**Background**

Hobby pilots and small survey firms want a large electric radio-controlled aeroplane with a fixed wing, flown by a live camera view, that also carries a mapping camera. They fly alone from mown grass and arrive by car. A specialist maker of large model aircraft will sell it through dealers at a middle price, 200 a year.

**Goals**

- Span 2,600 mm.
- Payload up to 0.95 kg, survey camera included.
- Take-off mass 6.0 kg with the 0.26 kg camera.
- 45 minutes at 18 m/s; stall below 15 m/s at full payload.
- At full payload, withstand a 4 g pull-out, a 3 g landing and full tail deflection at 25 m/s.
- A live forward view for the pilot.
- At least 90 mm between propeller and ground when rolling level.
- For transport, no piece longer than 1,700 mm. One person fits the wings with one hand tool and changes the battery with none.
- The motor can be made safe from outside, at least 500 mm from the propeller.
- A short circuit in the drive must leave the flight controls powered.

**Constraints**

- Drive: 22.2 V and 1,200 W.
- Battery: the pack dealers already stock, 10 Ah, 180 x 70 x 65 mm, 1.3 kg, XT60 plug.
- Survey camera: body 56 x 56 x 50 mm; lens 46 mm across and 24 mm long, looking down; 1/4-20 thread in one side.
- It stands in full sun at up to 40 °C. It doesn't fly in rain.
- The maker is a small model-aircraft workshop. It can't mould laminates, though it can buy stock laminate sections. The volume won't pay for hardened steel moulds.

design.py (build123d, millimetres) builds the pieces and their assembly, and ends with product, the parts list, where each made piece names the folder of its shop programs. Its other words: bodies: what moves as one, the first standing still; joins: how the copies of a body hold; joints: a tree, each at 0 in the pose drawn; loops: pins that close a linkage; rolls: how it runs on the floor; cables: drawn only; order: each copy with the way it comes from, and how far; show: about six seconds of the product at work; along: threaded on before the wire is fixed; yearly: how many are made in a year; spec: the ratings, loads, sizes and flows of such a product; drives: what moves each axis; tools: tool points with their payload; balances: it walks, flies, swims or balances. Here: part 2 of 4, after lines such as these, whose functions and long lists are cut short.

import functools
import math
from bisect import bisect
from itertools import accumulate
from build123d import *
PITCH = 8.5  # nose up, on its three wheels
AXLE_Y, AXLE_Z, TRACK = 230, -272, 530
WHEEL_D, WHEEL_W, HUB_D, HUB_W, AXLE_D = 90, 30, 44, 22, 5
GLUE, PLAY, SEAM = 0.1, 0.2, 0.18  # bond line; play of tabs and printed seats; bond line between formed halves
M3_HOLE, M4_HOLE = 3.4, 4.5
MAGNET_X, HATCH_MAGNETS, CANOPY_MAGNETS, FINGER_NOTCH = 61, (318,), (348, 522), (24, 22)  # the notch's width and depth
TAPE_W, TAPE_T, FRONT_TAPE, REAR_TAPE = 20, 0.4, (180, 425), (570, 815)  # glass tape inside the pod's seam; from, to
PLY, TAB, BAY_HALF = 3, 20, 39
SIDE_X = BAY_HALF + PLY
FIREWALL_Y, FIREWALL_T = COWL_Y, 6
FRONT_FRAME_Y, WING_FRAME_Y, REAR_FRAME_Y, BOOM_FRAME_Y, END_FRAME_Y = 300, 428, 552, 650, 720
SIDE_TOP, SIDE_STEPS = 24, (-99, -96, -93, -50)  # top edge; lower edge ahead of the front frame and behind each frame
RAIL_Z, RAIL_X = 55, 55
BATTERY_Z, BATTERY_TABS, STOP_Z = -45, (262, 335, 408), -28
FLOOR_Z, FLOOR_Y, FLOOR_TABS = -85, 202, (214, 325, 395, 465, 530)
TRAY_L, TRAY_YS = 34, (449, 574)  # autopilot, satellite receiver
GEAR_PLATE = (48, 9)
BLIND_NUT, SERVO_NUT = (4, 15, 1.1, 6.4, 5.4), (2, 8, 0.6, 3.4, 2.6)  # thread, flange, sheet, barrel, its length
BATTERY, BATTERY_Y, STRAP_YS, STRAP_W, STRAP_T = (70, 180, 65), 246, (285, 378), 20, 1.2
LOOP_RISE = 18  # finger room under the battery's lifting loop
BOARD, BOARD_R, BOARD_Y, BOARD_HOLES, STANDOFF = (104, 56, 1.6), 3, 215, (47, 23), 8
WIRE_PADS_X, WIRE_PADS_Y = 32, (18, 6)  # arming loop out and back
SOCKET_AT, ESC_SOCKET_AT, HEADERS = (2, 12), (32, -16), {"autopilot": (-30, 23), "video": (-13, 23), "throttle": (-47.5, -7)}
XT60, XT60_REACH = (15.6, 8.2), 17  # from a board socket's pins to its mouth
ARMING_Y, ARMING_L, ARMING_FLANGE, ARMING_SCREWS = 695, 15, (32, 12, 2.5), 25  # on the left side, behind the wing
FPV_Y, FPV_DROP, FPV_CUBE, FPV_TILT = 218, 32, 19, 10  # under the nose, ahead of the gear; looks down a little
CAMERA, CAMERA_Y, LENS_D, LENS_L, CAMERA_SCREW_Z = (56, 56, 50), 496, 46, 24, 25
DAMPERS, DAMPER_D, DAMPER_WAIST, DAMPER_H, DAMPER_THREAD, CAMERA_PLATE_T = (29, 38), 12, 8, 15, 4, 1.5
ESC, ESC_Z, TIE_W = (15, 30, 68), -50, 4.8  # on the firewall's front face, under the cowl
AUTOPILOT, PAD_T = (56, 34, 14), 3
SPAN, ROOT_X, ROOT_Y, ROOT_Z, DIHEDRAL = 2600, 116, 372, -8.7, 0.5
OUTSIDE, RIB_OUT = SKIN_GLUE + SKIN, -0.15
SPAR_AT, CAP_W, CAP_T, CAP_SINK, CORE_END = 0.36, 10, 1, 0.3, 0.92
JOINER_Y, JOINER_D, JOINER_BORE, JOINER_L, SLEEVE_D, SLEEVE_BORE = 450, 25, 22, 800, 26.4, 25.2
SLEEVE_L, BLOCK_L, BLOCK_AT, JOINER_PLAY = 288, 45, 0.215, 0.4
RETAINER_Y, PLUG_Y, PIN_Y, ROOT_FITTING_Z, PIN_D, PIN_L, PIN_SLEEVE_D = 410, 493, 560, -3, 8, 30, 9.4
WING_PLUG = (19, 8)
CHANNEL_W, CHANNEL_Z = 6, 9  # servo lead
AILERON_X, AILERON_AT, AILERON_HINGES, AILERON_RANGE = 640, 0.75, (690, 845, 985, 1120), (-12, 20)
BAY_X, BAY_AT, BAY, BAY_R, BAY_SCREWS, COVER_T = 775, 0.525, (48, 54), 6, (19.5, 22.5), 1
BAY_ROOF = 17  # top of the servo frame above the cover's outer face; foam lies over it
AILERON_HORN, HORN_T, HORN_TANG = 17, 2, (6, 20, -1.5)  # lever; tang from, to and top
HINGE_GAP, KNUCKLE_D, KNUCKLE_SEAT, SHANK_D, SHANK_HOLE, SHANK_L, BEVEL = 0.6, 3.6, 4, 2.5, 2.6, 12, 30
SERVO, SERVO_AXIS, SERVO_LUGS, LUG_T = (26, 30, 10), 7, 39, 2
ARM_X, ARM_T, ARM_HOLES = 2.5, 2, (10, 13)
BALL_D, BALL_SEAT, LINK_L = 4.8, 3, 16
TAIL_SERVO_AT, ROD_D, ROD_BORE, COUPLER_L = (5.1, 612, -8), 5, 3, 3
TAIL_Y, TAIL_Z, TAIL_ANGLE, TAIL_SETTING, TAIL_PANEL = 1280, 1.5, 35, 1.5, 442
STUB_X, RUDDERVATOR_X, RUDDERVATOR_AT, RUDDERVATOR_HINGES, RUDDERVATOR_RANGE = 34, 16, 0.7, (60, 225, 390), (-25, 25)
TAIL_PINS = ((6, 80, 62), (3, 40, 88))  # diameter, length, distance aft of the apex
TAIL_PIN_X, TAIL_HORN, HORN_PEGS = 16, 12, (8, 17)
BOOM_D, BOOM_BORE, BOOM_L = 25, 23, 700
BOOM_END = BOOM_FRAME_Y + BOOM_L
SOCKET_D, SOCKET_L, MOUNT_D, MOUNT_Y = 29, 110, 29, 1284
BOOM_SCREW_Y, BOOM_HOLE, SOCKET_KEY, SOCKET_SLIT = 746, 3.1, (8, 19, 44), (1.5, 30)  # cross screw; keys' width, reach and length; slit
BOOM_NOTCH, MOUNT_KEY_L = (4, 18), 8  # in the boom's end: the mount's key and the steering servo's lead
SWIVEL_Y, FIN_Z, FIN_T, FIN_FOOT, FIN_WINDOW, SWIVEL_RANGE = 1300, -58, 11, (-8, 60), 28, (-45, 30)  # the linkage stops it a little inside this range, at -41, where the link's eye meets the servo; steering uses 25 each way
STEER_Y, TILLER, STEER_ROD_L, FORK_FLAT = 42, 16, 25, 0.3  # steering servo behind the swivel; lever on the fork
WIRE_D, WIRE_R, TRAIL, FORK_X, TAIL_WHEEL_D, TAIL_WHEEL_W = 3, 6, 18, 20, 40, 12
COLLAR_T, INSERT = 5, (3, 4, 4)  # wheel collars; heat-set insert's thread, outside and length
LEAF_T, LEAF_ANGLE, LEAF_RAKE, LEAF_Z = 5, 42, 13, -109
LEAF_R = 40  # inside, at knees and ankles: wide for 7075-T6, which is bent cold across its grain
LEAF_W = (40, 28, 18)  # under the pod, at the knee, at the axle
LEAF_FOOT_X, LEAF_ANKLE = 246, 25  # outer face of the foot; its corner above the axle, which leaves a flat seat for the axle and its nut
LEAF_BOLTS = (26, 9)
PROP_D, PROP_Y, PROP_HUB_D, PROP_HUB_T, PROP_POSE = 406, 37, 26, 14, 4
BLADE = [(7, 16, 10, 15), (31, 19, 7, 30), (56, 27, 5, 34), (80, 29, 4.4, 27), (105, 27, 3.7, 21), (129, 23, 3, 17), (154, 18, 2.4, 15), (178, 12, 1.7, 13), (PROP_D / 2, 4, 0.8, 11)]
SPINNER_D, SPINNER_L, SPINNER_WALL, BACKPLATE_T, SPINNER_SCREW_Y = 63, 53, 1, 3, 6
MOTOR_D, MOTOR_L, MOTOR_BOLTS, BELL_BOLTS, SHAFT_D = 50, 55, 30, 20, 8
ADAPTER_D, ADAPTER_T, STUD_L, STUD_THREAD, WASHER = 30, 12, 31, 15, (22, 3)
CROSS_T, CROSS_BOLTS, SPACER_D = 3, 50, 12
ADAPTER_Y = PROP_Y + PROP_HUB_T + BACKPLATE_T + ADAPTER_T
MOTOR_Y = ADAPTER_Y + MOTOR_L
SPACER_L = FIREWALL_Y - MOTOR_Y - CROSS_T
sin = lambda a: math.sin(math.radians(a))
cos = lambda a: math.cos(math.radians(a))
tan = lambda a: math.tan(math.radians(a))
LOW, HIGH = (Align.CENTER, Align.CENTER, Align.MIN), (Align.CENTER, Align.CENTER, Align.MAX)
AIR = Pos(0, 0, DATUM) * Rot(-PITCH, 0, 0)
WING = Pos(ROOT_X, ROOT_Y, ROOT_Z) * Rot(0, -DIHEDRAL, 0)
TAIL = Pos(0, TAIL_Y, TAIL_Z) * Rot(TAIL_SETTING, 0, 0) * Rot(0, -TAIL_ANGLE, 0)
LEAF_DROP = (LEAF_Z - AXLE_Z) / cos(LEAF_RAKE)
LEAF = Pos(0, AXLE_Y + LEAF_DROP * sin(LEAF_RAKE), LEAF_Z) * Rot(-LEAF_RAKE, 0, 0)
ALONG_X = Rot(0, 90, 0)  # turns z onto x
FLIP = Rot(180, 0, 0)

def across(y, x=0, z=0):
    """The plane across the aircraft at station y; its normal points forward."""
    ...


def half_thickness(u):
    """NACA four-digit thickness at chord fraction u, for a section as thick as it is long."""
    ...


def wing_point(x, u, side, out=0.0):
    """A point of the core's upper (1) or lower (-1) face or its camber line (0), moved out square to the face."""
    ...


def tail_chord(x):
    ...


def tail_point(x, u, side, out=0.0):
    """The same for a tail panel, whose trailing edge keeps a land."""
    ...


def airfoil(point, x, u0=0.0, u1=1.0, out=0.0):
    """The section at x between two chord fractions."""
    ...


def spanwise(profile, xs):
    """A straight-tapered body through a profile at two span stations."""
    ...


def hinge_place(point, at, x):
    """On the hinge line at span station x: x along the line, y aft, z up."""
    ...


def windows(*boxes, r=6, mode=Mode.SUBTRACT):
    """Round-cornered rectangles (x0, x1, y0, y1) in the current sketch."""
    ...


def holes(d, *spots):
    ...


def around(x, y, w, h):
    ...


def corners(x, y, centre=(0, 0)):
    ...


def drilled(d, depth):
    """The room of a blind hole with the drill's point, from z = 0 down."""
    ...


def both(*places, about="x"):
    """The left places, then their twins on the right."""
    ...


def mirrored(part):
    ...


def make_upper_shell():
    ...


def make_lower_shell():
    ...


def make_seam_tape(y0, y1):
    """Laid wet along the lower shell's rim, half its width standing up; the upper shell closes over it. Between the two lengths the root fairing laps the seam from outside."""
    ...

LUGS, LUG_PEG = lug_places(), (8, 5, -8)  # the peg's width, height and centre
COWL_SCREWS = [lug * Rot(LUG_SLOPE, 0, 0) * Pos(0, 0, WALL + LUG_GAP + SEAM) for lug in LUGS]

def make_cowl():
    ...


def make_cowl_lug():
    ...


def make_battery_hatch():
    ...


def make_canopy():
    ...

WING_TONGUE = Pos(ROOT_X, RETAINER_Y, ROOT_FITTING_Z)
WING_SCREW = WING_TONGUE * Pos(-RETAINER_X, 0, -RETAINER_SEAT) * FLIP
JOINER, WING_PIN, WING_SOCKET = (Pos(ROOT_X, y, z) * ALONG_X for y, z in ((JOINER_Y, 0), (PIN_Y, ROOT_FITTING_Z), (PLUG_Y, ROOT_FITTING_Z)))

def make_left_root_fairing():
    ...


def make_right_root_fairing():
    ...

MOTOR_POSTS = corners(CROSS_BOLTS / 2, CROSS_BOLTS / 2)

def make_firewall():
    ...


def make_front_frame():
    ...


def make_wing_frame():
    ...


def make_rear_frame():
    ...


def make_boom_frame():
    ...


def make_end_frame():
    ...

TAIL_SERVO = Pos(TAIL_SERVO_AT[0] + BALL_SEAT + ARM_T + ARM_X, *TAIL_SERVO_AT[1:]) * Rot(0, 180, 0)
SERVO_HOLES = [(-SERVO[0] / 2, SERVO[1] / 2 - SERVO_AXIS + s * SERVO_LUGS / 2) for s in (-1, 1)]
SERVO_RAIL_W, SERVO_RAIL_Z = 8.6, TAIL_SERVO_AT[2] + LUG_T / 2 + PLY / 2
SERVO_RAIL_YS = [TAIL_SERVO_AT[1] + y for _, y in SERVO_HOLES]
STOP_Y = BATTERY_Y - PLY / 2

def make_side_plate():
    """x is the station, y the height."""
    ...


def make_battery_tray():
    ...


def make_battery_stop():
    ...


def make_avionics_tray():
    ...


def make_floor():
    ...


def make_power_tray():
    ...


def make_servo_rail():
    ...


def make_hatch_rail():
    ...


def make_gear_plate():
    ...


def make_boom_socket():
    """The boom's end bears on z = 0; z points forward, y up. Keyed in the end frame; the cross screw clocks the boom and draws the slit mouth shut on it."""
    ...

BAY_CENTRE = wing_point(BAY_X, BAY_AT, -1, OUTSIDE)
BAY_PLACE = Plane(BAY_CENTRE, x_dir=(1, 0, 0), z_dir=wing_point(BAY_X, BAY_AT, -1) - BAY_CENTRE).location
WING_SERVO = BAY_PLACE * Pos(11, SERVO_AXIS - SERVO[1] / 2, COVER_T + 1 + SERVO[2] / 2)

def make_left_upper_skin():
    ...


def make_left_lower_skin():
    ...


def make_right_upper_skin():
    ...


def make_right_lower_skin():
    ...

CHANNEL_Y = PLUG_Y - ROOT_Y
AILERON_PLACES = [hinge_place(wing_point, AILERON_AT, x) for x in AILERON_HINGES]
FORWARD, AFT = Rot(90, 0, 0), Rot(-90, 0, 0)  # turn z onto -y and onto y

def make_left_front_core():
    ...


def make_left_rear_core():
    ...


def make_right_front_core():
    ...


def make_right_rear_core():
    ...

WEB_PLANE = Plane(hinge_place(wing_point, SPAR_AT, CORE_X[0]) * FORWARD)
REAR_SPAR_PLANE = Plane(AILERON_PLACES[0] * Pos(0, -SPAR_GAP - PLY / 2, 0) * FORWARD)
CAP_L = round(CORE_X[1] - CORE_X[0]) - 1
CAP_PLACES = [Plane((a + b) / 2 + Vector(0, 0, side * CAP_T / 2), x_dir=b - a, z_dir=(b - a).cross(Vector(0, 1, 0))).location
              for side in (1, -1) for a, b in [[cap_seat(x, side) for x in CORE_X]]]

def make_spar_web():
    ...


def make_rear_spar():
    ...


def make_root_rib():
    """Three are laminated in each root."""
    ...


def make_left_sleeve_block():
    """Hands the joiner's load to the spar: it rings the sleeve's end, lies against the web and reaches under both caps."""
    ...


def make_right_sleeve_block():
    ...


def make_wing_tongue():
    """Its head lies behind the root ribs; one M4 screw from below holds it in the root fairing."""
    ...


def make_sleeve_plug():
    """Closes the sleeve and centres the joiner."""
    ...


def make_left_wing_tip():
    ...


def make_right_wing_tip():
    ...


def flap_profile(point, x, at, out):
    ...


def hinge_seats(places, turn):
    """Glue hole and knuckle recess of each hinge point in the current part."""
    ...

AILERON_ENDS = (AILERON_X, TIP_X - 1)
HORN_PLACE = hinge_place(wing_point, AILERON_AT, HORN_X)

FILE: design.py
def make_left_aileron():
    with BuildPart() as aileron:
        loft([flap_profile(wing_point, x, AILERON_AT, OUTSIDE) for x in AILERON_ENDS], ruled=True)
        hinge_seats(AILERON_PLACES, FORWARD)
        with BuildSketch(Plane(HORN_PLACE * Pos(0, 0, HORN_TANG[2] + GLUE))):
            with Locations((0, (HORN_TANG[0] + HORN_TANG[1]) / 2)):
                SlotCenterToCenter(HORN_TANG[1] - HORN_TANG[0], HORN_T + PLAY, rotation=90)
        extrude(amount=-20, mode=Mode.SUBTRACT)
    return aileron.part


def make_right_aileron():
    return mirrored(make_left_aileron())


def make_aileron_horn():
    """x aft of the hinge line, y up."""
    front, back, top = HORN_TANG
    with BuildPart() as horn:
        with BuildSketch():
            Polygon((front, top), (front, -9.5), (-2, 2.8 - AILERON_HORN), (1.5, -3 - AILERON_HORN), (back, -9), (back, top), align=None)
            with Locations((0, -AILERON_HORN)):
                Circle(3.6)
            holes(2.2, (0, -AILERON_HORN))
        extrude(amount=HORN_T / 2, both=True)
    return horn.part


SERVO_SCREWS = [WING_SERVO * Pos(x, y, -LUG_T / 2) * FLIP for x, y in SERVO_HOLES]
COVER_SCREWS = [BAY_PLACE * Pos(x, y, 0) * FLIP for x, y in corners(*BAY_SCREWS)]


def make_left_servo_frame():
    with BuildPart() as frame:
        with BuildSketch(Plane.XY.offset(-20)):
            with Locations((BAY_X, BAY_CENTRE.Y)):
                RectangleRounded(*BAY, BAY_R)
                RectangleRounded(BAY[0] - 3, BAY[1] - 3, BAY_R - 1.5, mode=Mode.SUBTRACT)
        extrude(amount=60)
        with Locations(*COVER_SCREWS):
            Cylinder(3.4, 10, align=HIGH)
        for screw, side in zip(SERVO_SCREWS, (1, -1)):
            with Locations(screw * Pos(0, side, -LUG_T)):
                Box(7, 11, 8, align=HIGH)
        add(spanwise(lambda x: airfoil(wing_point, x, 0.3, 0.75, -PLAY), (BAY_X - BAY[0], BAY_X + BAY[0])), mode=Mode.INTERSECT)
        with Locations(BAY_PLACE * Pos(0, 0, COVER_T)):
            Box(2 * BAY[0], 2 * BAY[1], 20, align=HIGH, mode=Mode.SUBTRACT)  # the cover lies flush
        with Locations(BAY_PLACE * Pos(0, 0, BAY_ROOF)):
            Box(2 * BAY[0], 2 * BAY[1], 20, align=LOW, mode=Mode.SUBTRACT)  # the core's foam
        with Locations(*COVER_SCREWS, *SERVO_SCREWS):
            Cylinder(1.7 / 2, 8, align=HIGH, mode=Mode.SUBTRACT)
        with Locations(Pos(BAY_X - BAY[0] / 2, CHANNEL_Y + 1, CHANNEL_Z - 4) * ALONG_X):
            Cylinder(3.5, 5, mode=Mode.SUBTRACT)  # the lead
    return frame.part


def make_right_servo_frame():
    return mirrored(make_left_servo_frame())


def make_servo_cover():
    arm = (BAY_PLACE.inverse() * WING_SERVO * Pos(ARM_X + ARM_T / 2, 0, 0)).position
    with BuildPart() as cover:
        with BuildSketch():
            RectangleRounded(*BAY, BAY_R)
            holes(2.4, *corners(*BAY_SCREWS))
            windows(around(arm.X, arm.Y, ARM_T + 1.6, 18), r=1)
        extrude(amount=COVER_T / 2, both=True)
    return cover.part


# ---------------------------------------------------------------- tail

RUDDERVATOR_PLACES = [hinge_place(tail_point, RUDDERVATOR_AT, x) for x in RUDDERVATOR_HINGES]
TAIL_HINGE = hinge_place(tail_point, RUDDERVATOR_AT, 0)
TAIL_PIN_PLACES = [Pos(TAIL_PIN_X, y, 0) * ALONG_X for _, _, y in TAIL_PINS]
PEG_PLACES = [Pos(tail_point(RUDDERVATOR_X, RUDDERVATOR_AT, 0) + Vector(0, y, 0)) * Rot(0, -90, 0) for y in HORN_PEGS]
PEG_L, HORN_FOOT = 9, (2, 5)
SWIVEL = Pos(0, SWIVEL_Y, FIN_Z) * Rot(PITCH, 0, 0)  # upright on the ground, so that the tail's weight doesn't turn the fork
TILLER_Z = -GLUE - COLLAR_T + ARM_T  # upper face of the steering arm and of the servo's arm
STEER_SERVO = SWIVEL * Plane((0, STEER_Y, TILLER_Z + ARM_X), x_dir=(0, 0, -1), z_dir=(-1, 0, 0)).location
STEER_SERVO_SCREWS = [STEER_SERVO * Pos(x, y, -LUG_T / 2) * FLIP for x, y in SERVO_HOLES]
LEAD_SLOT = (BOOM_END - BOOM_NOTCH[1], BOOM_END - MOUNT_KEY_L)


def fixed_tail(x, gap):
    return airfoil(tail_point, x, 0, RUDDERVATOR_AT - gap / tail_chord(x))


def make_stabiliser():
    """The section is symmetric, so one piece serves both sides. Balsa as cedar"""
    with BuildPart() as panel:
        loft([fixed_tail(x, HINGE_GAP) for x in (STUB_X + GLUE, TAIL_PANEL)], ruled=True)
        hinge_seats(RUDDERVATOR_PLACES, AFT)
        for d, length, y in TAIL_PINS:
            with Locations(Pos(STUB_X, y, 0) * Rot(0, -90, 0)):
                add(drilled(d + GLUE, TAIL_PIN_X + length - STUB_X + 1), mode=Mode.SUBTRACT)
    return panel.part


def make_ruddervator():
    with BuildPart() as flap:
        loft([flap_profile(tail_point, x, RUDDERVATOR_AT, 0) for x in (RUDDERVATOR_X, TAIL_PANEL)], ruled=True)
        hinge_seats(RUDDERVATOR_PLACES, FORWARD)
        with Locations(*PEG_PLACES):
            add(drilled(SHANK_HOLE, PEG_L + 1), mode=Mode.SUBTRACT)
    return flap.part


def make_left_tail_horn():
    """Caps the ruddervator's root and reaches down behind the boom's open end"""
    inner, outer = HORN_FOOT
    with BuildPart() as horn:
        loft([flap_profile(tail_point, x, RUDDERVATOR_AT, 0) for x in (RUDDERVATOR_X - 3, RUDDERVATOR_X - GLUE)], ruled=True)
        with Locations(*[peg * Pos(0, 0, 1) for peg in PEG_PLACES]):
            Cylinder((SHANK_HOLE - PLAY) / 2, PEG_L + 1, align=HIGH)
        with BuildSketch(Plane(TAIL_HINGE * Pos(0, 9, 0) * FORWARD)):
            Polygon((inner, -TAIL_HORN), (outer, -TAIL_HORN), (outer, -9.5), (RUDDERVATOR_X, -2.5), (RUDDERVATOR_X, 2.5), (RUDDERVATOR_X - 3, 2.5), (inner, -6.5), align=None)
        extrude(amount=6.5)
        with BuildSketch(Plane(TAIL_HINGE * Pos(inner, 0, -TAIL_HORN) * ALONG_X)):
            with Locations((0, 2.5)):
                SlotCenterToCenter(5, 7, rotation=90)
            holes(2.3, (0, 0))
        extrude(amount=outer - inner)
    return horn.part


def make_right_tail_horn():
    return mirrored(make_left_tail_horn())


def make_tail_mount():
    """Sleeve keyed on the boom, with the roots of the V and a fin for the tail wheel's bearing and its servo"""
    bore = BOOM_D / 2 + 1.5 * GLUE
    with BuildPart() as stub:
        loft([fixed_tail(x, 9) for x in (5, STUB_X)], ruled=True)
        for place, (d, length, _) in zip(TAIL_PIN_PLACES, TAIL_PINS):
            with Locations(place):
                Cylinder((d + PLAY) / 2, length, align=LOW, mode=Mode.SUBTRACT)
    with BuildPart() as mount:
        with BuildSketch(across(MOUNT_Y)):
            Circle(MOUNT_D / 2)
        extrude(amount=MOUNT_Y - BOOM_END - 2)
        chamfer(mount.edges().sort_by(Axis.Y)[0], 0.6)
        with Locations(*both(TAIL, about="z")):
            add(stub.part)
        with BuildSketch(Plane((0, (MOUNT_Y + BOOM_END + 2) / 2, -BOOM_D / 2 + 2))):
            SlotOverall(BOOM_END - MOUNT_Y, FIN_T, rotation=90)
        with BuildSketch(Plane(SWIVEL * Pos(0, sum(FIN_FOOT) / 2, 0))):
            SlotOverall(FIN_FOOT[1] - FIN_FOOT[0], FIN_T, rotation=90)
        loft(ruled=True)
        with Locations(SWIVEL):
            Cylinder((WIRE_D + PLAY) / 2, FIN_WINDOW, align=LOW, mode=Mode.SUBTRACT)
        with Locations(SWIVEL * Pos(0, 0, FIN_WINDOW)):
            Box(2 * FIN_T, 11, COLLAR_T + 3, align=LOW, mode=Mode.SUBTRACT)  # the upper collar
        with Locations(STEER_SERVO * Pos(-SERVO[0] / 2, SERVO[1] / 2 - SERVO_AXIS, 0)):
            Box(SERVO[0] + 2 * PLAY, SERVO[1] + 2 * PLAY, 2 * FIN_T, mode=Mode.SUBTRACT)
            with Locations((0, 0, LUG_T / 2)):
                Box(7, SERVO_LUGS + 7, FIN_T, align=HIGH, mode=Mode.SUBTRACT)  # the servo's lugs
        with Locations(*STEER_SERVO_SCREWS):
            Cylinder(1.7 / 2, FIN_T, align=HIGH, mode=Mode.SUBTRACT)
        with Locations(across(BOOM_END).location):
            Cylinder(bore, BOOM_L, align=LOW, mode=Mode.SUBTRACT)
            Cylinder(BOOM_BORE / 2, 60, mode=Mode.SUBTRACT)
        with BuildSketch(Plane.XY.offset(-BOOM_BORE / 2)):  # key in the boom's notch
            windows((-(BOOM_NOTCH[0] - GLUE) / 2, (BOOM_NOTCH[0] - GLUE) / 2, LEAD_SLOT[1], BOOM_END + 1), r=1, mode=Mode.ADD)
        extrude(amount=-2)
        with BuildSketch(Plane.XY.offset(-BOOM_BORE / 2)):  # the servo's lead and its plug
            windows((-BOOM_NOTCH[0] / 2, BOOM_NOTCH[0] / 2, LEAD_SLOT[0], LEAD_SLOT[1] - 1), r=1, mode=Mode.ADD)
        extrude(amount=-SERVO[0], mode=Mode.SUBTRACT)
    return mount.part


TAIL_AXLE_Z = TAIL_WHEEL_D / 2 - (AIR * SWIVEL).position.Z
FORK_PATH = [(0, 0, FIN_WINDOW + COLLAR_T + 1), (0, 0, -12), (FORK_X, TRAIL, TAIL_AXLE_Z), (-TAIL_WHEEL_W / 2 - COLLAR_T - 1, TRAIL, TAIL_AXLE_Z)]
FLAT_BOX = [(-WIRE_D, -WIRE_D, -GLUE - COLLAR_T), (FORK_FLAT - WIRE_D / 2, WIRE_D, -GLUE)]


def make_tail_fork():
    """With a flat for the steering arm's screw"""
    with BuildPart() as fork:
        with BuildLine() as path:
            FilletPolyline(*FORK_PATH, radius=WIRE_R)
        with BuildSketch(Plane.XY.offset(FORK_PATH[0][2])):
            Circle(WIRE_D / 2)
        sweep(path=path.line)
        with Locations(FLAT_BOX[0]):
            Box(*(b - a for a, b in zip(*FLAT_BOX)), align=Align.MIN, mode=Mode.SUBTRACT)
    return fork.part


# ---------------------------------------------------------------- main gear

KNEE_RUN, ANKLE_RUN = ((LEAF_R + LEAF_T / 2) * tan(a / 2) for a in (LEAF_ANGLE, 90 - LEAF_ANGLE))
LEAF_SLANT = (LEAF_DROP - LEAF_ANKLE - LEAF_T / 2) / sin(LEAF_ANGLE)
LEAF_FLAT = LEAF_FOOT_X - LEAF_T / 2 - LEAF_SLANT * cos(LEAF_ANGLE) - KNEE_RUN
LEAF_LEG, LEAF_FOOT = LEAF_SLANT - KNEE_RUN - ANKLE_RUN, LEAF_ANKLE - ANKLE_RUN
AXLE_HEX, AXLE_STUD, AXLE_THREAD, AXLE_PLAY, AXLE_CHAMFER = 8, 12, 10, 0.1, 0.5
AXLE_SHOULDER = TRACK / 2 - HUB_W / 2 - PLAY - LEAF_FOOT_X
AXLE_L = HUB_W + COLLAR_T + 1


def make_gear_leaf():
    """Origin on the top face, in the middle."""
    wide, knee, foot = (w / 2 for w in LEAF_W)
    knee_axis = Axis((LEAF_FLAT, 0, -LEAF_T - LEAF_R), (0, 1, 0))
    leg = Plane(Pos(knee_axis.position) * Rot(0, LEAF_ANGLE, 0) * Pos(0, 0, LEAF_R))
    ankle_axis = Axis(leg.from_local_coords((LEAF_LEG, 0, -LEAF_R)), (0, 1, 0))
    ankle = Plane(Pos(ankle_axis.position) * ALONG_X * Pos(0, 0, LEAF_R))
    with BuildPart() as leaf:
        with BuildSketch(Plane.XY.offset(-LEAF_T)):
            Polygon((0, -wide), (SIDE_X, -wide), (LEAF_FLAT, -knee), (LEAF_FLAT, knee), (SIDE_X, wide), (0, wide), align=None)
            holes(M4_HOLE, *[(LEAF_BOLTS[0], s * LEAF_BOLTS[1]) for s in (1, -1)])
        extrude(amount=LEAF_T)
        revolve(leaf.faces().sort_by(Axis.X)[-1], knee_axis, LEAF_ANGLE)
        with BuildSketch(leg):
            Polygon((0, -knee), (LEAF_LEG, -foot), (LEAF_LEG, foot), (0, knee), align=None)
        extrude(amount=LEAF_T)
        revolve(leaf.faces().sort_by(Axis(leg.origin, leg.x_dir))[-1], ankle_axis, 90 - LEAF_ANGLE)
        with BuildSketch(ankle):
            Rectangle(LEAF_FOOT, 2 * foot, align=(Align.MIN, Align.CENTER))
            with Locations((LEAF_FOOT, 0)):
                Circle(foot)
            holes(AXLE_D + PLAY, (LEAF_FOOT, 0))
        extrude(amount=LEAF_T)
        mirror(about=Plane.YZ)
    return leaf.part


def make_axle():
    """The shoulder bears on the leaf at z = 0; M5 stud below it."""
    with BuildPart() as axle:
        with BuildSketch():
            RegularPolygon(AXLE_HEX / 2, 6, major_radius=False)
        extrude(amount=AXLE_SHOULDER)
        Cylinder((AXLE_D - AXLE_PLAY) / 2, AXLE_SHOULDER + AXLE_L, align=LOW)
        Cylinder(AXLE_D / 2, AXLE_STUD, align=HIGH)
        chamfer(axle.edges().group_by(Axis.Z)[0] + axle.edges().group_by(Axis.Z)[-1], AXLE_CHAMFER)
    return axle.part


# ---------------------------------------------------------------- motor mount and propeller adapter; z points forward

ADAPTER_BORE, ADAPTER_SINK, PILOT_L = 6, 4, 4  # counterbores; seat for the shaft's end
STUD_D, STUD_CHAMFER, STUD_TAP, WASHER_HOLE, WASHER_CHAMFER, SPACER_CHAMFER = 8, 0.8, (9, 12), 8.2, 1, 0.3  # STUD_TAP: depth of the M3 thread and of its hole
BELL_HOLES = [(BELL_BOLTS / 2 * cos(a), BELL_BOLTS / 2 * sin(a)) for a in range(0, 360, 90)]
BASE_HOLES = [(MOTOR_BOLTS / 2 * cos(a), MOTOR_BOLTS / 2 * sin(a)) for a in range(45, 360, 90)]


def make_motor_cross():
    with BuildPart() as cross:
        with BuildSketch() as outline:
            Circle(20)
            for turn in (45, -45):
                SlotCenterToCenter(CROSS_BOLTS / cos(45), 13, rotation=turn)
            fillet(outline.vertices().filter_by(lambda v: math.hypot(v.X, v.Y) < 21), 4)
            holes(M4_HOLE, *MOTOR_POSTS, *BASE_HOLES)
            holes(16, (0, 0))
        extrude(amount=CROSS_T / 2, both=True)
    return cross.part


def make_motor_spacer():
    with BuildPart() as spacer:
        Cylinder(SPACER_D / 2, SPACER_L, align=LOW)
        chamfer(spacer.edges().filter_by(GeomType.CIRCLE), SPACER_CHAMFER)
        Hole(M4_HOLE / 2)
    return spacer.part


def make_prop_adapter():
    """Sits on the bell at z = 0, located by the shaft's end; M8 stud."""
    with BuildPart() as adapter:
        Cylinder(ADAPTER_D / 2, ADAPTER_T, align=LOW)
        chamfer(adapter.edges().filter_by(GeomType.CIRCLE), SPACER_CHAMFER)
        Cylinder(STUD_D / 2, ADAPTER_T + STUD_L, align=LOW)
        chamfer(adapter.edges().group_by(Axis.Z)[-1], STUD_CHAMFER)
        with Locations(FLIP):
            add(drilled(SHAFT_D, PILOT_L), mode=Mode.SUBTRACT)
        with Locations((0, 0, ADAPTER_T + STUD_L)):
            Hole(3 / 2, STUD_TAP[0])
            add(drilled(2.5, STUD_TAP[1]), mode=Mode.SUBTRACT)
        with Locations(*[(x, y, ADAPTER_T) for x, y in BELL_HOLES]):
            CounterBoreHole(M3_HOLE / 2, ADAPTER_BORE / 2, ADAPTER_SINK)
    return adapter.part


def make_prop_washer():
    with BuildPart() as washer:
        Cylinder(WASHER[0] / 2, WASHER[1], align=LOW)
        chamfer(washer.edges().group_by(Axis.Z)[-1], WASHER_CHAMFER)
        Hole(WASHER_HOLE / 2)
    return washer.part


# ---------------------------------------------------------------- equipment mounts and power board

CAMERA_SCREW_HOLE, CAMERA_FLANGE, CAMERA_BEND = 6.6, (30, 34), CAMERA[1] / 2 - CAMERA_PLATE_T


def camera_plate_base():
    with BuildSketch() as base:
        RectangleRounded(2 * (DAMPERS[1] + 6), 2 * (DAMPERS[0] + 6), 5)
        holes(M3_HOLE, *corners(*DAMPERS[::-1]))
        holes(LENS_D + 1, (0, -2))
        windows((-CAMERA_FLANGE[0] / 2 - 2, CAMERA_FLANGE[0] / 2 + 2, CAMERA_BEND - 1, 2 * DAMPERS[1]), r=0)  # frees the flange, with reliefs
    return base.sketch


def make_camera_plate():
    """The camera lies on it, lens down, screwed to the flange by its 1/4-20 tripod thread."""
    t, bend = CAMERA_PLATE_T, CAMERA_BEND
    with BuildPart() as plate:
        extrude(camera_plate_base(), t)
        with BuildSketch(Plane.YZ):
            with BuildLine():
                FilletPolyline((bend - 1, t / 2), (bend + 1.5 * t, t / 2), (bend + 1.5 * t, CAMERA_FLANGE[1]), radius=1.5 * t)
            trace(line_width=t)
        extrude(amount=CAMERA_FLANGE[0] / 2, both=True)
        with Locations(Pos(0, bend, CAMERA_SCREW_Z) * AFT):
            Cylinder(CAMERA_SCREW_HOLE / 2, 10, mode=Mode.SUBTRACT)
    return plate.part


def make_fpv_bracket():
    """Hangs under the floor; the camera tilts between its cheeks."""
    with BuildPart() as bracket:
        with BuildSketch(Plane.YZ):
            Polygon((-11, 0), (-6, -FPV_DROP), (6, -FPV_DROP), (11, 0), align=None)
            with Locations((0, -FPV_DROP)):
                Circle(6)
            holes(2.3, (0, -FPV_DROP))
        extrude(amount=FPV_CUBE / 2 + 3, both=True)
        with Locations((0, 0, -2)):
            Box(FPV_CUBE, 30, 2 * FPV_DROP, align=HIGH, mode=Mode.SUBTRACT)
        Cylinder(4, 10, mode=Mode.SUBTRACT)
    return bracket.part


WIRE_HOLE, BOARD_HOLE, SOCKET_PINS, SOCKET_HOLE = 3.75, 3.2, 7.2, 2.7  # XT60PW pins


def make_power_board():
    """The motor's fuses, current shunt and arming loop; the 6, 5 and 12 V regulators, each with its own fuse."""
    with BuildPart() as board:
        with BuildSketch():
            RectangleRounded(*BOARD[:2], BOARD_R)
            holes(BOARD_HOLE, *corners(*BOARD_HOLES))
            holes(WIRE_HOLE, *[(WIRE_PADS_X, y) for y in WIRE_PADS_Y])
            holes(SOCKET_HOLE, *[(x + s * SOCKET_PINS / 2, y) for x, y in (SOCKET_AT, ESC_SOCKET_AT) for s in (1, -1)])
        extrude(amount=BOARD[2])
    return board.part


# ---------------------------------------------------------------- bought parts

def make_tube(d, bore, length):
    with BuildPart() as tube:
        Cylinder(d / 2, length, align=LOW)
        if bore:
            Hole(bore / 2)
        else:
            chamfer(tube.edges().filter_by(GeomType.CIRCLE), d / 10)
    return tube.part


def make_boom():
    """From its aft end on z = 0, y up; the cross hole and the notch lie in one plane."""
    with BuildPart() as boom:
        add(make_tube(BOOM_D, BOOM_BORE, BOOM_L))
        with Locations(Pos(0, 0, BOOM_END - BOOM_SCREW_Y) * FORWARD):
            Cylinder(BOOM_HOLE / 2, 2 * BOOM_D, mode=Mode.SUBTRACT)
        with Locations((0, -BOOM_D / 2, 0)):
            Box(BOOM_NOTCH[0], BOOM_D / 2, 2 * BOOM_NOTCH[1], mode=Mode.SUBTRACT)
    return boom.part


def make_block(size, r=0):
    with BuildPart() as block:
        Box(*size)
        if r:
            fillet(block.edges().filter_by(Axis.Y), r)
    return block.part


def make_screw(d, length, head, high, key=0.0, crown=0.0):
    """Bears on z = 0; hexagon socket of size key, or a cross recess."""
    with BuildPart() as screw:
        Cylinder(head / 2, high, align=LOW)
        if crown:
            fillet(screw.edges().group_by(Axis.Z)[-1], crown)
        Cylinder(d / 2, length, align=HIGH)
        chamfer(screw.edges().group_by(Axis.Z)[0], d / 8)
        with BuildSketch(Plane.XY.offset(high)):
            if key:
                RegularPolygon(key / 2, 6, major_radius=False)
            else:
                Rectangle(d, d / 4)
                Rectangle(d / 4, d)
        extrude(amount=-high / 2, mode=Mode.SUBTRACT)
    return screw.part


def make_threaded_rod(d, length):
    with BuildPart() as rod:
        Cylinder(d / 2, length, align=HIGH)
        chamfer(rod.edges().group_by(Axis.Z)[0], d / 8)
    return rod.part


def make_set_screw(length):
    with BuildPart() as screw:
        Cylinder(3 / 2, length, align=HIGH)
        chamfer(screw.edges().group_by(Axis.Z)[0], 0.35)
        with BuildSketch():
            RegularPolygon(1.5 / 2, 6, major_radius=False)
        extrude(amount=-1.2, mode=Mode.SUBTRACT)
    return screw.part


def make_nut(d, flats, high, ring=0.0):
    with BuildPart() as nut:
        with BuildSketch():
            RegularPolygon(flats / 2, 6, major_radius=False)
        extrude(amount=high)
        if ring:
            Cylinder(flats / 2 - 0.3, high + ring, align=LOW)
        Hole(d / 2)
    return nut.part


def make_blind_nut(d, flange, t, barrel, length):
    """Flange on z = 0, ribbed barrel in the wood."""
    with BuildPart() as nut:
        Cylinder(flange / 2, t, align=LOW)
        Cylinder(barrel / 2, length, align=HIGH)
        chamfer(nut.edges().group_by(Axis.Z)[0], 0.3)
        Hole(d / 2)
    return nut.part


def make_insert(d, outside, length):
    with BuildPart() as insert:
        Cylinder(outside / 2, length, align=HIGH)
        Hole(d / 2)
    return insert.part


def make_collar(bore, d):
    """M3 set screw along x."""
    with BuildPart() as collar:
        Cylinder(d / 2, COLLAR_T)
        Hole(bore / 2)
        with Locations(ALONG_X):
            Cylinder(3 / 2, d, align=LOW, mode=Mode.SUBTRACT)
    return collar.part


def make_steering_arm():
    """A collar with its lever along -x, flush with its lower face."""
    with BuildPart() as arm:
        add(make_collar(WIRE_D + GLUE, 10))
        with BuildSketch(Plane.XY.offset(-COLLAR_T / 2)):
            with Locations((-TILLER / 2 - 3, 0)):
                SlotCenterToCenter(TILLER - 6, 6)
            holes(2.1, (-TILLER, 0))
        extrude(amount=ARM_T)
    return arm.part


def make_tyre(d, hub, width):
    with BuildPart() as tyre:
        with BuildSketch(Plane.XZ) as section:
            windows((hub / 2, d / 2, -width / 2, width / 2), r=0, mode=Mode.ADD)
            fillet(section.vertices().group_by(Axis.X)[-1], width * 0.4)
            fillet(section.vertices().group_by(Axis.X)[0], width * 0.15)
        revolve(axis=Axis.Z)
    return tyre.part


def make_hub(d, width, bore):
    with BuildPart() as hub:
        Cylinder(d / 2, width)
        with Locations((0, 0, width / 2), (0, 0, -width / 2)), PolarLocations(d * 0.32, 6):
            Cylinder(d * 0.12, width * 0.8, mode=Mode.SUBTRACT)
        Hole(bore / 2)
    return hub.part


def make_hinge_half(moving):
    """Hinge point on the x axis: the fixed fork points forward, the moving eye aft."""
    with BuildPart() as half:
        Sphere(KNUCKLE_D / 2)
        with Locations(AFT if moving else FORWARD):
            Cylinder(SHANK_D / 2, SHANK_L, align=LOW)
        if moving:
            with Locations((1.55, 0, 0), (-1.55, 0, 0)):
                Box(2, 4, 4, mode=Mode.SUBTRACT)
            Cylinder(0.55, 4, rotation=(0, 90, 0), mode=Mode.SUBTRACT)
        else:
            Cylinder(KNUCKLE_D / 2 + 0.1, 1.2, rotation=(0, 90, 0), mode=Mode.SUBTRACT)
            Cylinder(0.5, 2, rotation=(0, 90, 0))
    return half.part


def make_servo_case():
    """Lies flat; the output leaves the face x = 0."""
    with BuildPart() as case:
        with Locations((0, -SERVO_AXIS, 0)):
            Box(*SERVO, align=(Align.MAX, Align.MIN, Align.CENTER))
        chamfer(case.edges().filter_by(Axis.X), 0.6)
        with BuildSketch():
            with Locations((-SERVO[0] / 2, SERVO[1] / 2 - SERVO_AXIS)):
                SlotCenterToCenter(SERVO_LUGS, 6.5, rotation=90)
            holes(2.3, *SERVO_HOLES)
        extrude(amount=LUG_T / 2, both=True)
        with Locations(ALONG_X):
            Cylinder(4.5, 0.8, align=LOW)
            Cylinder(2.5, 12, mode=Mode.SUBTRACT)
    return case.part


def make_servo_output():
    """25-tooth spline with its arm, which points to -z, and the arm's screw."""
    with BuildPart() as output:
        with BuildSketch(Plane.YZ.offset(ARM_X)):
            Circle(3.6)
            with Locations((0, -ARM_HOLES[1])):
                Circle(2.4)
            Polygon((-3.6, 0), (-2.4, -ARM_HOLES[1]), (2.4, -ARM_HOLES[1]), (3.6, 0), align=None)
            holes(2.1, *[(0, -r) for r in ARM_HOLES])
        extrude(amount=ARM_T)
        with Locations(Pos(ARM_X + ARM_T, 0, 0) * ALONG_X):
            Cylinder(2.45, ARM_X + ARM_T + 5.8, align=HIGH)
            Cylinder(3.5, ARM_X + ARM_T - 1, align=HIGH)
            Cylinder(2, 1.2, align=LOW)
    return output.part


def make_link_ball():
    """Tapped M2; its collar bears on the arm at -z."""
    with BuildPart() as ball:
        Sphere(BALL_D / 2)
        Box(BALL_D, BALL_D, 3.8, mode=Mode.INTERSECT)
        Cylinder(1.6, BALL_SEAT, align=HIGH)
        Hole(2 / 2)
    return ball.part


def make_link_eye():
    """Its shank, tapped M2, points to +x."""
    with BuildPart() as eye:
        Cylinder(3.5, 2.4)
        with Locations((2, 0, 0)):
            Box(4, 3.4, 2.2, align=(Align.MIN, Align.CENTER, Align.CENTER))
        with Locations(Pos(LINK_L, 0, 0) * ALONG_X):
            Cylinder(2.2, LINK_L - 5, align=HIGH)
            Hole(2 / 2, 10)
        Sphere(BALL_D / 2 + 0.04, mode=Mode.SUBTRACT)
    return eye.part


def make_rod_coupler():
    """Spigot into the tube along +z, M2 stud along -z."""
    with BuildPart() as coupler:
        Cylinder(ROD_D / 2, COUPLER_L, align=HIGH)
        Cylinder((ROD_BORE - GLUE) / 2, 12, align=LOW)
        Cylinder(2 / 2, COUPLER_L + 9, align=HIGH)
    return coupler.part


BEARING = (8, 16, 5)
BEARING_ZS = (0.5, 40)


def make_motor_base():
    """Mounting face on z = 0, with the tube that carries bearings and stator."""
    with BuildPart() as base:
        Cylinder(22, 7, align=LOW)
        Cylinder(10, BEARING_ZS[1] + BEARING[2], align=LOW)
        Hole(6.5)
        with Locations((0, 0, BEARING_ZS[0] + BEARING[2])):
            Cylinder(BEARING[1] / 2, 10, align=HIGH, mode=Mode.SUBTRACT)
        with Locations((0, 0, BEARING_ZS[1])):
            Cylinder(BEARING[1] / 2, 10, align=LOW, mode=Mode.SUBTRACT)
        with Locations(*BASE_HOLES):
            Cylinder(4 / 2, 14, mode=Mode.SUBTRACT)
        with PolarLocations(16, 4):
            Cylinder(3.5, 14, mode=Mode.SUBTRACT)
    return base.part


def make_motor_windings():
    with BuildPart() as stator:
        with Locations((0, 0, 28)):
            Cylinder(20.5, 25)
            Cylinder(19, 33)
            Hole(10)
            with PolarLocations(18, 12):
                Box(10, 1.6, 40, mode=Mode.SUBTRACT)
    return stator.part


def make_motor_bell():
    """Magnet ring, front plate and shaft, with its circlip behind the base."""
    with BuildPart() as bell:
        with Locations((0, 0, MOTOR_L)):
            Cylinder(MOTOR_D / 2, MOTOR_L - 8, align=HIGH)
        chamfer(bell.edges().group_by(Axis.Z)[-1], 2)
        Cylinder(21, MOTOR_L - 7, align=LOW, mode=Mode.SUBTRACT)
        with Locations((0, 0, MOTOR_L)):
            with PolarLocations(18, 6, 30):
                Hole(2.5, 8)
            with Locations(*BELL_HOLES):
                Hole(3 / 2, 7)
        with Locations((0, 0, -2)):
            Cylinder(SHAFT_D / 2 - 0.02, MOTOR_L + 5, align=LOW)
        with Locations((0, 0, BEARING_ZS[0] - GLUE)):
            Cylinder(5.5, 0.8, align=HIGH)
        with Locations((0, 0, BEARING_ZS[1] + BEARING[2] + GLUE)):
            Cylinder(5.5, 4, align=LOW)
    return bell.part


def make_propeller():
    """Turns anticlockwise seen from +z, which points forward; the hub stands on z = 0."""
    def section(r, chord, thick, angle):
        place = Pos(r, 0, PROP_HUB_T / 2 + 0.5) * Rot(angle, 0, 0)
        return airfoil(lambda x, u, side, out: (place * Pos(0, (0.48 - u) * chord, side * thick * (half_thickness(u) + 0.05 * u))).position, 0)
    with BuildPart() as blade:
        loft([section(*row) for row in BLADE])
    with BuildPart() as propeller:
        Cylinder(PROP_HUB_D / 2, PROP_HUB_T, align=LOW, rotation=(0, 0, 90))
        with PolarLocations(0, 2):
            add(blade.part)
        Hole(8 / 2)
    return propeller.part


def make_spinner_cone():
    """Its rim stands on z = 0."""
    def ogive(r, length):
        side = Edge.make_spline([Vector(a * r, b * length) for a, b in ((1, 0), (0.93, 0.3), (0.7, 0.63), (0.36, 0.9), (0, 1))], [Vector(0, 1), Vector(-1, 0.3)])
        return Face(Wire([side, *Wire.make_polygon([(0, length), (0, 0), (r, 0)], close=False).edges()]))
    with BuildPart() as cone:
        with BuildSketch(Plane.XZ):
            add(ogive(SPINNER_D / 2, SPINNER_L))
            add(ogive(SPINNER_D / 2 - SPINNER_WALL, SPINNER_L - 1.5 * SPINNER_WALL), mode=Mode.SUBTRACT)
            windows((0, 5, SPINNER_L - SPINNER_SCREW_Y - 4, SPINNER_L - 2.6), r=0, mode=Mode.ADD)
        revolve(axis=Axis.Z)
        with Locations((0, 0, SPINNER_L)):
            CounterBoreHole(3.2 / 2, 6 / 2, SPINNER_SCREW_Y)
        with BuildSketch(Plane.YZ):
            RectangleRounded(21, 35, 6)  # the blades pass
        extrude(amount=SPINNER_D, both=True, mode=Mode.SUBTRACT)
    return cone.part


def make_spinner_backplate():
    step = PROP_Y + PROP_HUB_T + BACKPLATE_T - SPINNER_L
    with BuildPart() as plate:
        Cylinder(SPINNER_D / 2 - SPINNER_WALL - GLUE, BACKPLATE_T, align=LOW)
        with Locations((0, 0, step)):
            Cylinder(SPINNER_D / 2, 2, align=HIGH)
        Cylinder(SPINNER_D / 2 - 4, 2, align=HIGH, mode=Mode.SUBTRACT)
        with PolarLocations(21, 6):
            Hole(5)
        Hole(8 / 2)
    return plate.part

def make_damper():
    end = DAMPER_THREAD + 0.5
    with BuildPart() as damper:
        Cylinder(DAMPER_WAIST / 2, DAMPER_H, align=LOW)
        with Locations(FLIP, Pos(0, 0, DAMPER_H)):
            Cylinder(DAMPER_D / 2, end, align=HIGH)
            Cylinder(3 / 2, DAMPER_THREAD, align=HIGH, mode=Mode.SUBTRACT)
    return damper.part


def make_strap(wide, high, band):
    with BuildPart() as strap:
        with BuildSketch(Plane.XZ):
            RectangleRounded(wide + 2 * STRAP_T, high + 2 * STRAP_T, STRAP_T)
            Rectangle(wide, high, mode=Mode.SUBTRACT)
        extrude(amount=band / 2, both=True)
    return strap.part


def make_lifting_loop():
    """Its legs stick to the battery's sides; z = 0 is the battery's top."""
    x = BATTERY[0] / 2 + 0.5
    half = [(x, -BATTERY[2] * 0.7), (x, 3), (x / 2, LOOP_RISE)]
    with BuildPart() as loop:
        with BuildSketch(Plane.XZ):
            with BuildLine():
                FilletPolyline(*half, *[(-a, b) for a, b in half[::-1]], radius=6)
            trace(line_width=1)
        extrude(amount=STRAP_W / 2, both=True)
    return loop.part


def xt60_outline(inset=0.0):
    """Keyed by two bevelled corners."""
    with BuildSketch() as outline:
        Rectangle(XT60[0] - 2 * inset, XT60[1] - 2 * inset)
        chamfer(outline.vertices().group_by(Axis.X)[0], 2 - inset / 2)
    return outline.sketch


def make_xt60_socket(length, flange=False):
    """Its mouth lies on z = 0 and faces +z."""
    with BuildPart() as socket:
        extrude(xt60_outline(), -length)
        extrude(xt60_outline(1), -8, mode=Mode.SUBTRACT)
        if flange:
            with Locations((0, 0, PLY - length)):
                Box(*ARMING_FLANGE, align=LOW)
                with GridLocations(ARMING_SCREWS, 1, 2, 1):
                    Hole(2.4 / 2)
    return socket.part


def make_xt60_plug(length, ring=0):
    """ring: the radius of a pull loop."""
    with BuildPart() as plug:
        extrude(xt60_outline(), length)
        extrude(xt60_outline(0.98), -7.5)
        if ring:
            with Locations(Pos(0, 0, length + ring - 2) * FORWARD):
                Torus(ring, 1.5)
    return plug.part


def make_wing_connector(plug):
    """Six pins in a keyed body; the halves meet on z = 0."""
    with BuildPart() as half:
        with BuildSketch() as outline:
            Rectangle(*WING_PLUG[::-1])
            chamfer(outline.vertices().group_by(Axis.X)[0], 1.5)
        extrude(amount=3 * PLY - GLUE if plug else -12)
        with GridLocations(3.6, 5, 2, 3):
            Cylinder(0.6 if plug else 0.7, 5 if plug else 6, align=HIGH, mode=Mode.ADD if plug else Mode.SUBTRACT)
    return half.part


def make_speed_controller():
    with BuildPart() as controller:
        Box(*ESC)
        with Locations((-ESC[0] / 2, 0, 8)), GridLocations(1, 4.5, 1, 6):
            Box(8, 2.5, 40, mode=Mode.SUBTRACT)  # heat sink
    return controller.part


def make_radio(size, aerial, at=0, second=False):
    """Stuck on by the face x = 0, with its aerial downward, at y = at; a second one lies square to it."""
    with BuildPart() as radio:
        Box(*size, align=(Align.MIN, Align.CENTER, Align.CENTER))
        chamfer(radio.edges().filter_by(Axis.X), 1.5)
        with Locations(Pos(size[0] / 2, at, -size[2] / 2) * FLIP, *[Pos(size[0] / 2, -size[1] / 2, size[2] / 3) * FORWARD] * second):
            Cylinder(3, 8, align=LOW)
            Cylinder(1.5, aerial, align=LOW)
    return radio.part


def make_autopilot():
    with BuildPart() as autopilot:
        Box(*AUTOPILOT, align=LOW)
        fillet(autopilot.edges().filter_by(Axis.Z), 2)
        with Locations((0, 0, AUTOPILOT[2])), GridLocations(3.2, 1, 8, 1):
            Box(2.6, 8, 6, mode=Mode.SUBTRACT)  # spare servo outputs
    return autopilot.part


def make_satellite_receiver():
    with BuildPart() as receiver:
        Box(TRAY_L, TRAY_L, 9, align=LOW)
        fillet(receiver.edges().filter_by(Axis.Z), 4)
        Box(25, 25, 13, align=LOW)  # patch aerial
    return receiver.part


def make_survey_camera():
    """The body's front lies on z = 0."""
    with BuildPart() as camera:
        Box(*CAMERA, align=LOW)
        fillet(camera.edges().filter_by(Axis.Z), 4)
        chamfer(camera.faces().sort_by(Axis.Z)[0].edges(), 1.5)
        with Locations((0, -2, 0)):
            Cylinder(LENS_D / 2, LENS_L, align=HIGH)
            with Locations((0, 0, -LENS_L)):
                Cone(LENS_D / 2 - 3, 10, 4, align=LOW, mode=Mode.SUBTRACT)
        with Locations(Pos(0, CAMERA[1] / 2, CAMERA_SCREW_Z - CAMERA_PLATE_T) * AFT):
            Hole(6.35 / 2, 6.5)
    return camera.part


def make_fpv_camera():
    with BuildPart() as camera:
        Box(FPV_CUBE, FPV_CUBE, FPV_CUBE)
        chamfer(camera.edges().filter_by(Axis.Y), 1.5)
        with Locations(FORWARD):
            Cylinder(7, 20, align=LOW)
            with Locations((0, 0, 20)):
                Cone(3, 6, 1.5, align=HIGH, mode=Mode.SUBTRACT)
        with Locations(*both(Pos(FPV_CUBE / 2, 0, 0) * ALONG_X)):
            Hole(2 / 2, 4)
    return camera.part


# ---------------------------------------------------------------- places, in the aircraft's frame

def in_wing(*places, about="x"):
    return both(*[WING * p for p in places], about=about)


def in_tail(*places, about="z"):
    return both(*[TAIL * p for p in places], about=about)


def frame_place(y, thick=PLY):
    return across(y + thick / 2).location


def upright(x):
    return Plane.YZ.offset(x).location


def eye_place(ball, other):
    """The link's eye on its ball, with its shank toward the other ball."""
    way = (other.position - ball.position).normalized()
    axis = Plane(ball).z_dir
    return Plane(ball.position, x_dir=way, z_dir=axis - way * axis.dot(way)).location


def servo_ball(servo, hole):
    return servo * Pos(ARM_X + ARM_T + BALL_SEAT, 0, -hole) * ALONG_X


def rod_nut(eye):
    return eye * Pos(LINK_L, 0, 0) * ALONG_X


def ball_screw(ball, through):
    return ball * Pos(0, 0, -BALL_SEAT - through) * FLIP


LEFT_WING, RIGHT_WING = both(WING)
AILERON_BALLS = [WING * servo_ball(WING_SERVO, ARM_HOLES[1]), WING * HORN_PLACE * Pos(HORN_T / 2 + BALL_SEAT, 0, -AILERON_HORN) * ALONG_X]
TAIL_BALLS = [servo_ball(TAIL_SERVO, ARM_HOLES[0]), TAIL * TAIL_HINGE * Pos(HORN_FOOT[0] - BALL_SEAT, 0, -TAIL_HORN) * Rot(0, -90, 0)]
STEER_BALLS = [SWIVEL * Pos(x, y, TILLER_Z + BALL_SEAT) for x, y in ((ARM_HOLES[1], STEER_Y), (TILLER, 0))]
AILERON_EYES, TAIL_EYES, STEER_EYES = ([eye_place(a, b), eye_place(b, a)] for a, b in (AILERON_BALLS, TAIL_BALLS, STEER_BALLS))
AILERON_LINK, TAIL_LINK, STEER_LINK = ((b.position - a.position).length for a, b in (AILERON_BALLS, TAIL_BALLS, STEER_BALLS))
AILERON_ROD_L, TAIL_ROD_L = 35, math.floor(TAIL_LINK - 2 * (LINK_L + COUPLER_L))
COUPLERS = [eye * Pos((TAIL_LINK - TAIL_ROD_L) / 2, 0, 0) * ALONG_X for eye in TAIL_EYES]
TAIL_SERVO_SCREWS = [TAIL_SERVO * Pos(x, y, LUG_T / 2) for x, y in SERVO_HOLES]
AXLE = LEAF * Pos(LEAF_FOOT_X, 0, -LEAF_DROP) * ALONG_X
WHEEL = AXLE * Pos(0, 0, TRACK / 2 - LEAF_FOOT_X)
WHEEL_COLLAR = WHEEL * Pos(0, 0, (HUB_W + COLLAR_T) / 2 + PLAY)
TAIL_WHEEL = SWIVEL * Pos(0, TRAIL, TAIL_AXLE_Z) * ALONG_X
STEERING_ARM = SWIVEL * Pos(0, 0, -COLLAR_T / 2 - GLUE) * Rot(0, 0, 180)
FORK_COLLARS = [SWIVEL * Pos(0, 0, FIN_WINDOW + COLLAR_T / 2 + GLUE),
                *[TAIL_WHEEL * Pos(0, 0, s * ((TAIL_WHEEL_W + COLLAR_T) / 2 + PLAY)) * Rot(0, 0, 90) for s in (-1, 1)]]
MOTOR, ADAPTER = across(MOTOR_Y).location, across(ADAPTER_Y).location * Rot(0, 0, -PROP_POSE)
PROPELLER = ADAPTER * Pos(0, 0, ADAPTER_T + BACKPLATE_T)
SPINNER = ADAPTER * Pos(0, 0, ADAPTER_Y - SPINNER_L)
BOARD_PLACE = Pos(0, BOARD_Y, SIDE_TOP + PLY + STANDOFF)
BOARD_SPOTS = [BOARD_PLACE * Pos(x, y, 0) for x, y in corners(*BOARD_HOLES)]
BATTERY_SOCKET = BOARD_PLACE * Pos(SOCKET_AT[0], SOCKET_AT[1] + XT60_REACH, BOARD[2] + XT60[1] / 2) * AFT
ESC_SOCKET = BOARD_PLACE * Pos(ESC_SOCKET_AT[0], ESC_SOCKET_AT[1] - XT60_REACH, BOARD[2] + XT60[1] / 2) * FORWARD
ESC_PLACE, ESC_PLUG_L = Plane((0, FIREWALL_Y - ESC[0] / 2, ESC_Z), x_dir=(0, 1, 0), z_dir=(1, 0, 0)).location, 24
ARMING = Pos(BAY_HALF + ARMING_L, ARMING_Y, 0) * ALONG_X * Rot(0, 0, 90)
ARMING_SEATS = [ARMING * Pos(s * ARMING_SCREWS / 2, 0, -ARMING_L) for s in (1, -1)]  # on the side plate's inner face
BOOM_SCREW = Pos(0, BOOM_SCREW_Y, 0)
FPV = Pos(0, FPV_Y, FLOOR_Z - PLY)
MAGNET_SPOTS = [Pos(s * MAGNET_X, y, RAIL_Z) for s in (1, -1) for y in HATCH_MAGNETS + CANOPY_MAGNETS]
BATTERY_MID = BATTERY_Z + BATTERY[2] / 2


def set_screw_place(collar, shaft, length):
    return collar * Pos(shaft / 2 + length, 0, 0) * ALONG_X


if __name__ == "__main__":
    def copies(part, places):
        return [AIR * place * part for place in places]

    assembly = Compound(children=[
        *copies(make_side_plate(), both(upright(BAY_HALF + PLY / 2), about="z")),  # Side plate
        AIR * frame_place(FIREWALL_Y, FIREWALL_T) * make_firewall(),  # Firewall-1
        AIR * frame_place(FRONT_FRAME_Y) * make_front_frame(),  # Front frame-1
        AIR * frame_place(WING_FRAME_Y) * make_wing_frame(),  # Wing frame-1
        AIR * frame_place(REAR_FRAME_Y) * make_rear_frame(),  # Rear frame-1
        AIR * frame_place(BOOM_FRAME_Y) * make_boom_frame(),  # Boom frame-1
        AIR * frame_place(END_FRAME_Y) * make_end_frame(),  # End frame-1
        AIR * Pos(0, 0, BATTERY_Z - PLY / 2) * make_battery_tray(),  # Battery tray-1
        AIR * across(STOP_Y, 0, STOP_Z).location * make_battery_stop(),  # Battery stop-1
        AIR * Pos(0, 0, FLOOR_Z - PLY / 2) * make_floor(),  # Floor-1
        AIR * Pos(0, BOARD_Y, SIDE_TOP + PLY / 2) * make_power_tray(),  # Power tray-1
        *copies(make_avionics_tray(), [Pos(0, y, SIDE_TOP - PLY / 2) for y in TRAY_YS]),  # Avionics tray
        *copies(make_servo_rail(), [Pos(0, y, SERVO_RAIL_Z) for y in SERVO_RAIL_YS]),  # Servo rail
        *copies(make_hatch_rail(), both(Pos(0, 0, RAIL_Z + PLY / 2), about="z")),  # Hatch rail
        AIR * LEAF * Pos(0, 0, GEAR_PLATE[1] / 2) * make_gear_plate(),  # Gear plate-1
        AIR * across(BOOM_FRAME_Y).location * make_boom_socket(),  # Boom socket-1
        AIR * JOINER * Pos(0, 0, 0.5 - 2 * ROOT_X) * make_tube(SLEEVE_D, SLEEVE_BORE, 2 * ROOT_X - 1),  # Pod sleeve-1
        AIR * WING_PIN * Pos(0, 0, 0.5 - 2 * ROOT_X) * make_tube(PIN_SLEEVE_D, PIN_D + PLAY, 2 * ROOT_X - 1),  # Pin sleeve-1
        *copies(make_seam_tape(*FRONT_TAPE), both(Pos(), about="z")),  # Front seam tape
        *copies(make_seam_tape(*REAR_TAPE), both(Pos(), about="z")),  # Rear seam tape
        AIR * make_upper_shell(),  # Upper shell-1
        AIR * make_lower_shell(),  # Lower shell-1
        AIR * make_cowl(),  # Cowl-1
        *copies(make_cowl_lug(), LUGS),  # Cowl lug
        *copies(make_screw(2.9, 9.5, 5.5, 2.4, crown=1), COWL_SCREWS),  # Cowl screw
        AIR * make_battery_hatch(),  # Battery hatch-1
        AIR * make_canopy(),  # Canopy-1
        *copies(make_tube(6, 0, 3), MAGNET_SPOTS + [spot * Pos(0, 0, PLY) for spot in MAGNET_SPOTS]),  # Magnet
        AIR * make_left_root_fairing(),  # Left root fairing-1
        AIR * make_right_root_fairing(),  # Right root fairing-1
        *copies(make_wing_connector(False), both(WING_SOCKET, about="y")),  # Wing socket

        AIR * JOINER * Pos(0, 0, -ROOT_X - JOINER_L / 2) * make_tube(JOINER_D, JOINER_BORE, JOINER_L),  # Joiner-1
        AIR * LEFT_WING * make_left_upper_skin(),  # Left upper skin-1
        AIR * RIGHT_WING * make_right_upper_skin(),  # Right upper skin-1
        AIR * LEFT_WING * make_left_lower_skin(),  # Left lower skin-1
        AIR * RIGHT_WING * make_right_lower_skin(),  # Right lower skin-1
        AIR * LEFT_WING * make_left_front_core(),  # Left front core-1
        AIR * RIGHT_WING * make_right_front_core(),  # Right front core-1
        AIR * LEFT_WING * make_left_rear_core(),  # Left rear core-1
        AIR * RIGHT_WING * make_right_rear_core(),  # Right rear core-1
        AIR * LEFT_WING * make_left_wing_tip(),  # Left wing tip-1
        AIR * RIGHT_WING * make_right_wing_tip(),  # Right wing tip-1
        AIR * LEFT_WING * make_left_servo_frame(),  # Left servo frame-1
        AIR * RIGHT_WING * make_right_servo_frame(),  # Right servo frame-1
        AIR * LEFT_WING * make_left_aileron(),  # Left aileron-1
        AIR * RIGHT_WING * make_right_aileron(),  # Right aileron-1
        *copies(make_spar_web(), in_wing(WEB_PLANE.location, about="z")),  # Spar web
        *copies(make_block((CAP_L, CAP_W, CAP_T)), in_wing(*CAP_PLACES)),  # Spar cap
        *copies(make_rear_spar(), in_wing(REAR_SPAR_PLANE.location, about="z")),  # Rear spar
        *copies(make_root_rib(), in_wing(*[upright((k + 0.5) * PLY) for k in range(3)], about="z")),  # Root rib
        AIR * LEFT_WING * make_left_sleeve_block(),  # Left sleeve block-1
        AIR * RIGHT_WING * make_right_sleeve_block(),  # Right sleeve block-1
        *copies(make_tube(SLEEVE_D, SLEEVE_BORE, SLEEVE_L), both(JOINER * Pos(0, 0, 0.5))),  # Wing sleeve
        *copies(make_sleeve_plug(), both(JOINER * Pos(0, 0, JOINER_L / 2 - ROOT_X + JOINER_PLAY + PLY / 2))),  # Sleeve plug
        *copies(make_tube(PIN_D, 0, PIN_L), both(WING_PIN * Pos(0, 0, 3 * PLY - PIN_L - GLUE))),  # Wing pin
        *copies(make_wing_connector(True), both(WING_SOCKET, about="y")),  # Wing plug
        *copies(make_wing_tongue(), both(WING_TONGUE, about="y")),  # Wing tongue
        *copies(make_screw(4, 16, 7.6, 2.2, 2.5, 1.8), both(WING_SCREW)),  # Wing screw
        *copies(make_servo_cover(), in_wing(BAY_PLACE * Pos(0, 0, COVER_T / 2), about="z")),  # Servo cover
        *copies(make_screw(2.2, 6.5, 4.2, 1.8, crown=0.7), in_wing(*SERVO_SCREWS, *COVER_SCREWS) + STEER_SERVO_SCREWS),  # Bay screw
        *copies(make_aileron_horn(), in_wing(HORN_PLACE * upright(0), about="z")),  # Aileron horn
        *copies(make_threaded_rod(2, AILERON_ROD_L), both(AILERON_EYES[0] * Pos((AILERON_LINK + AILERON_ROD_L) / 2, 0, 0) * ALONG_X)),  # Aileron rod
        *copies(make_nut(2, 4, 1.6), both(*map(rod_nut, AILERON_EYES)) + list(map(rod_nut, STEER_EYES))),  # Rod nut

        *copies(make_servo_case(), in_wing(WING_SERVO, about="z") + both(TAIL_SERVO, about="z") + [STEER_SERVO]),  # Servo case
        *copies(make_servo_output(), in_wing(WING_SERVO, about="y") + both(TAIL_SERVO, about="y") + [STEER_SERVO]),  # Servo output
        *copies(make_link_ball(), both(*AILERON_BALLS) + both(*TAIL_BALLS) + STEER_BALLS),  # Link ball
        *copies(make_link_eye(), both(*AILERON_EYES, about="y") + both(*TAIL_EYES, about="y") + STEER_EYES),  # Link eye
        *copies(make_screw(2, 6, 3.8, 2, 1.5), both(*map(ball_screw, AILERON_BALLS, (ARM_T, HORN_T))) + both(*map(ball_screw, TAIL_BALLS, (ARM_T, HORN_FOOT[1] - HORN_FOOT[0]))) + [ball_screw(ball, ARM_T) for ball in STEER_BALLS]),  # Link screw
        *copies(make_hinge_half(False), in_wing(*AILERON_PLACES) + in_tail(*RUDDERVATOR_PLACES)),  # Hinge fork
        *copies(make_hinge_half(True), in_wing(*AILERON_PLACES) + in_tail(*RUDDERVATOR_PLACES)),  # Hinge eye
        *copies(make_screw(2, 6, 3.8, 2, 1.5), both(*TAIL_SERVO_SCREWS)),  # Servo screw
        *copies(make_blind_nut(*SERVO_NUT), both(*[screw * Pos(0, 0, -LUG_T - PLY) * FLIP for screw in TAIL_SERVO_SCREWS])),  # Servo nut
        *copies(make_tube(ROD_D, ROD_BORE, TAIL_ROD_L), both(COUPLERS[0])),  # Tail rod
        *copies(make_rod_coupler(), both(*COUPLERS)),  # Rod coupler

        AIR * across(BOOM_END).location * make_boom(),  # Boom-1
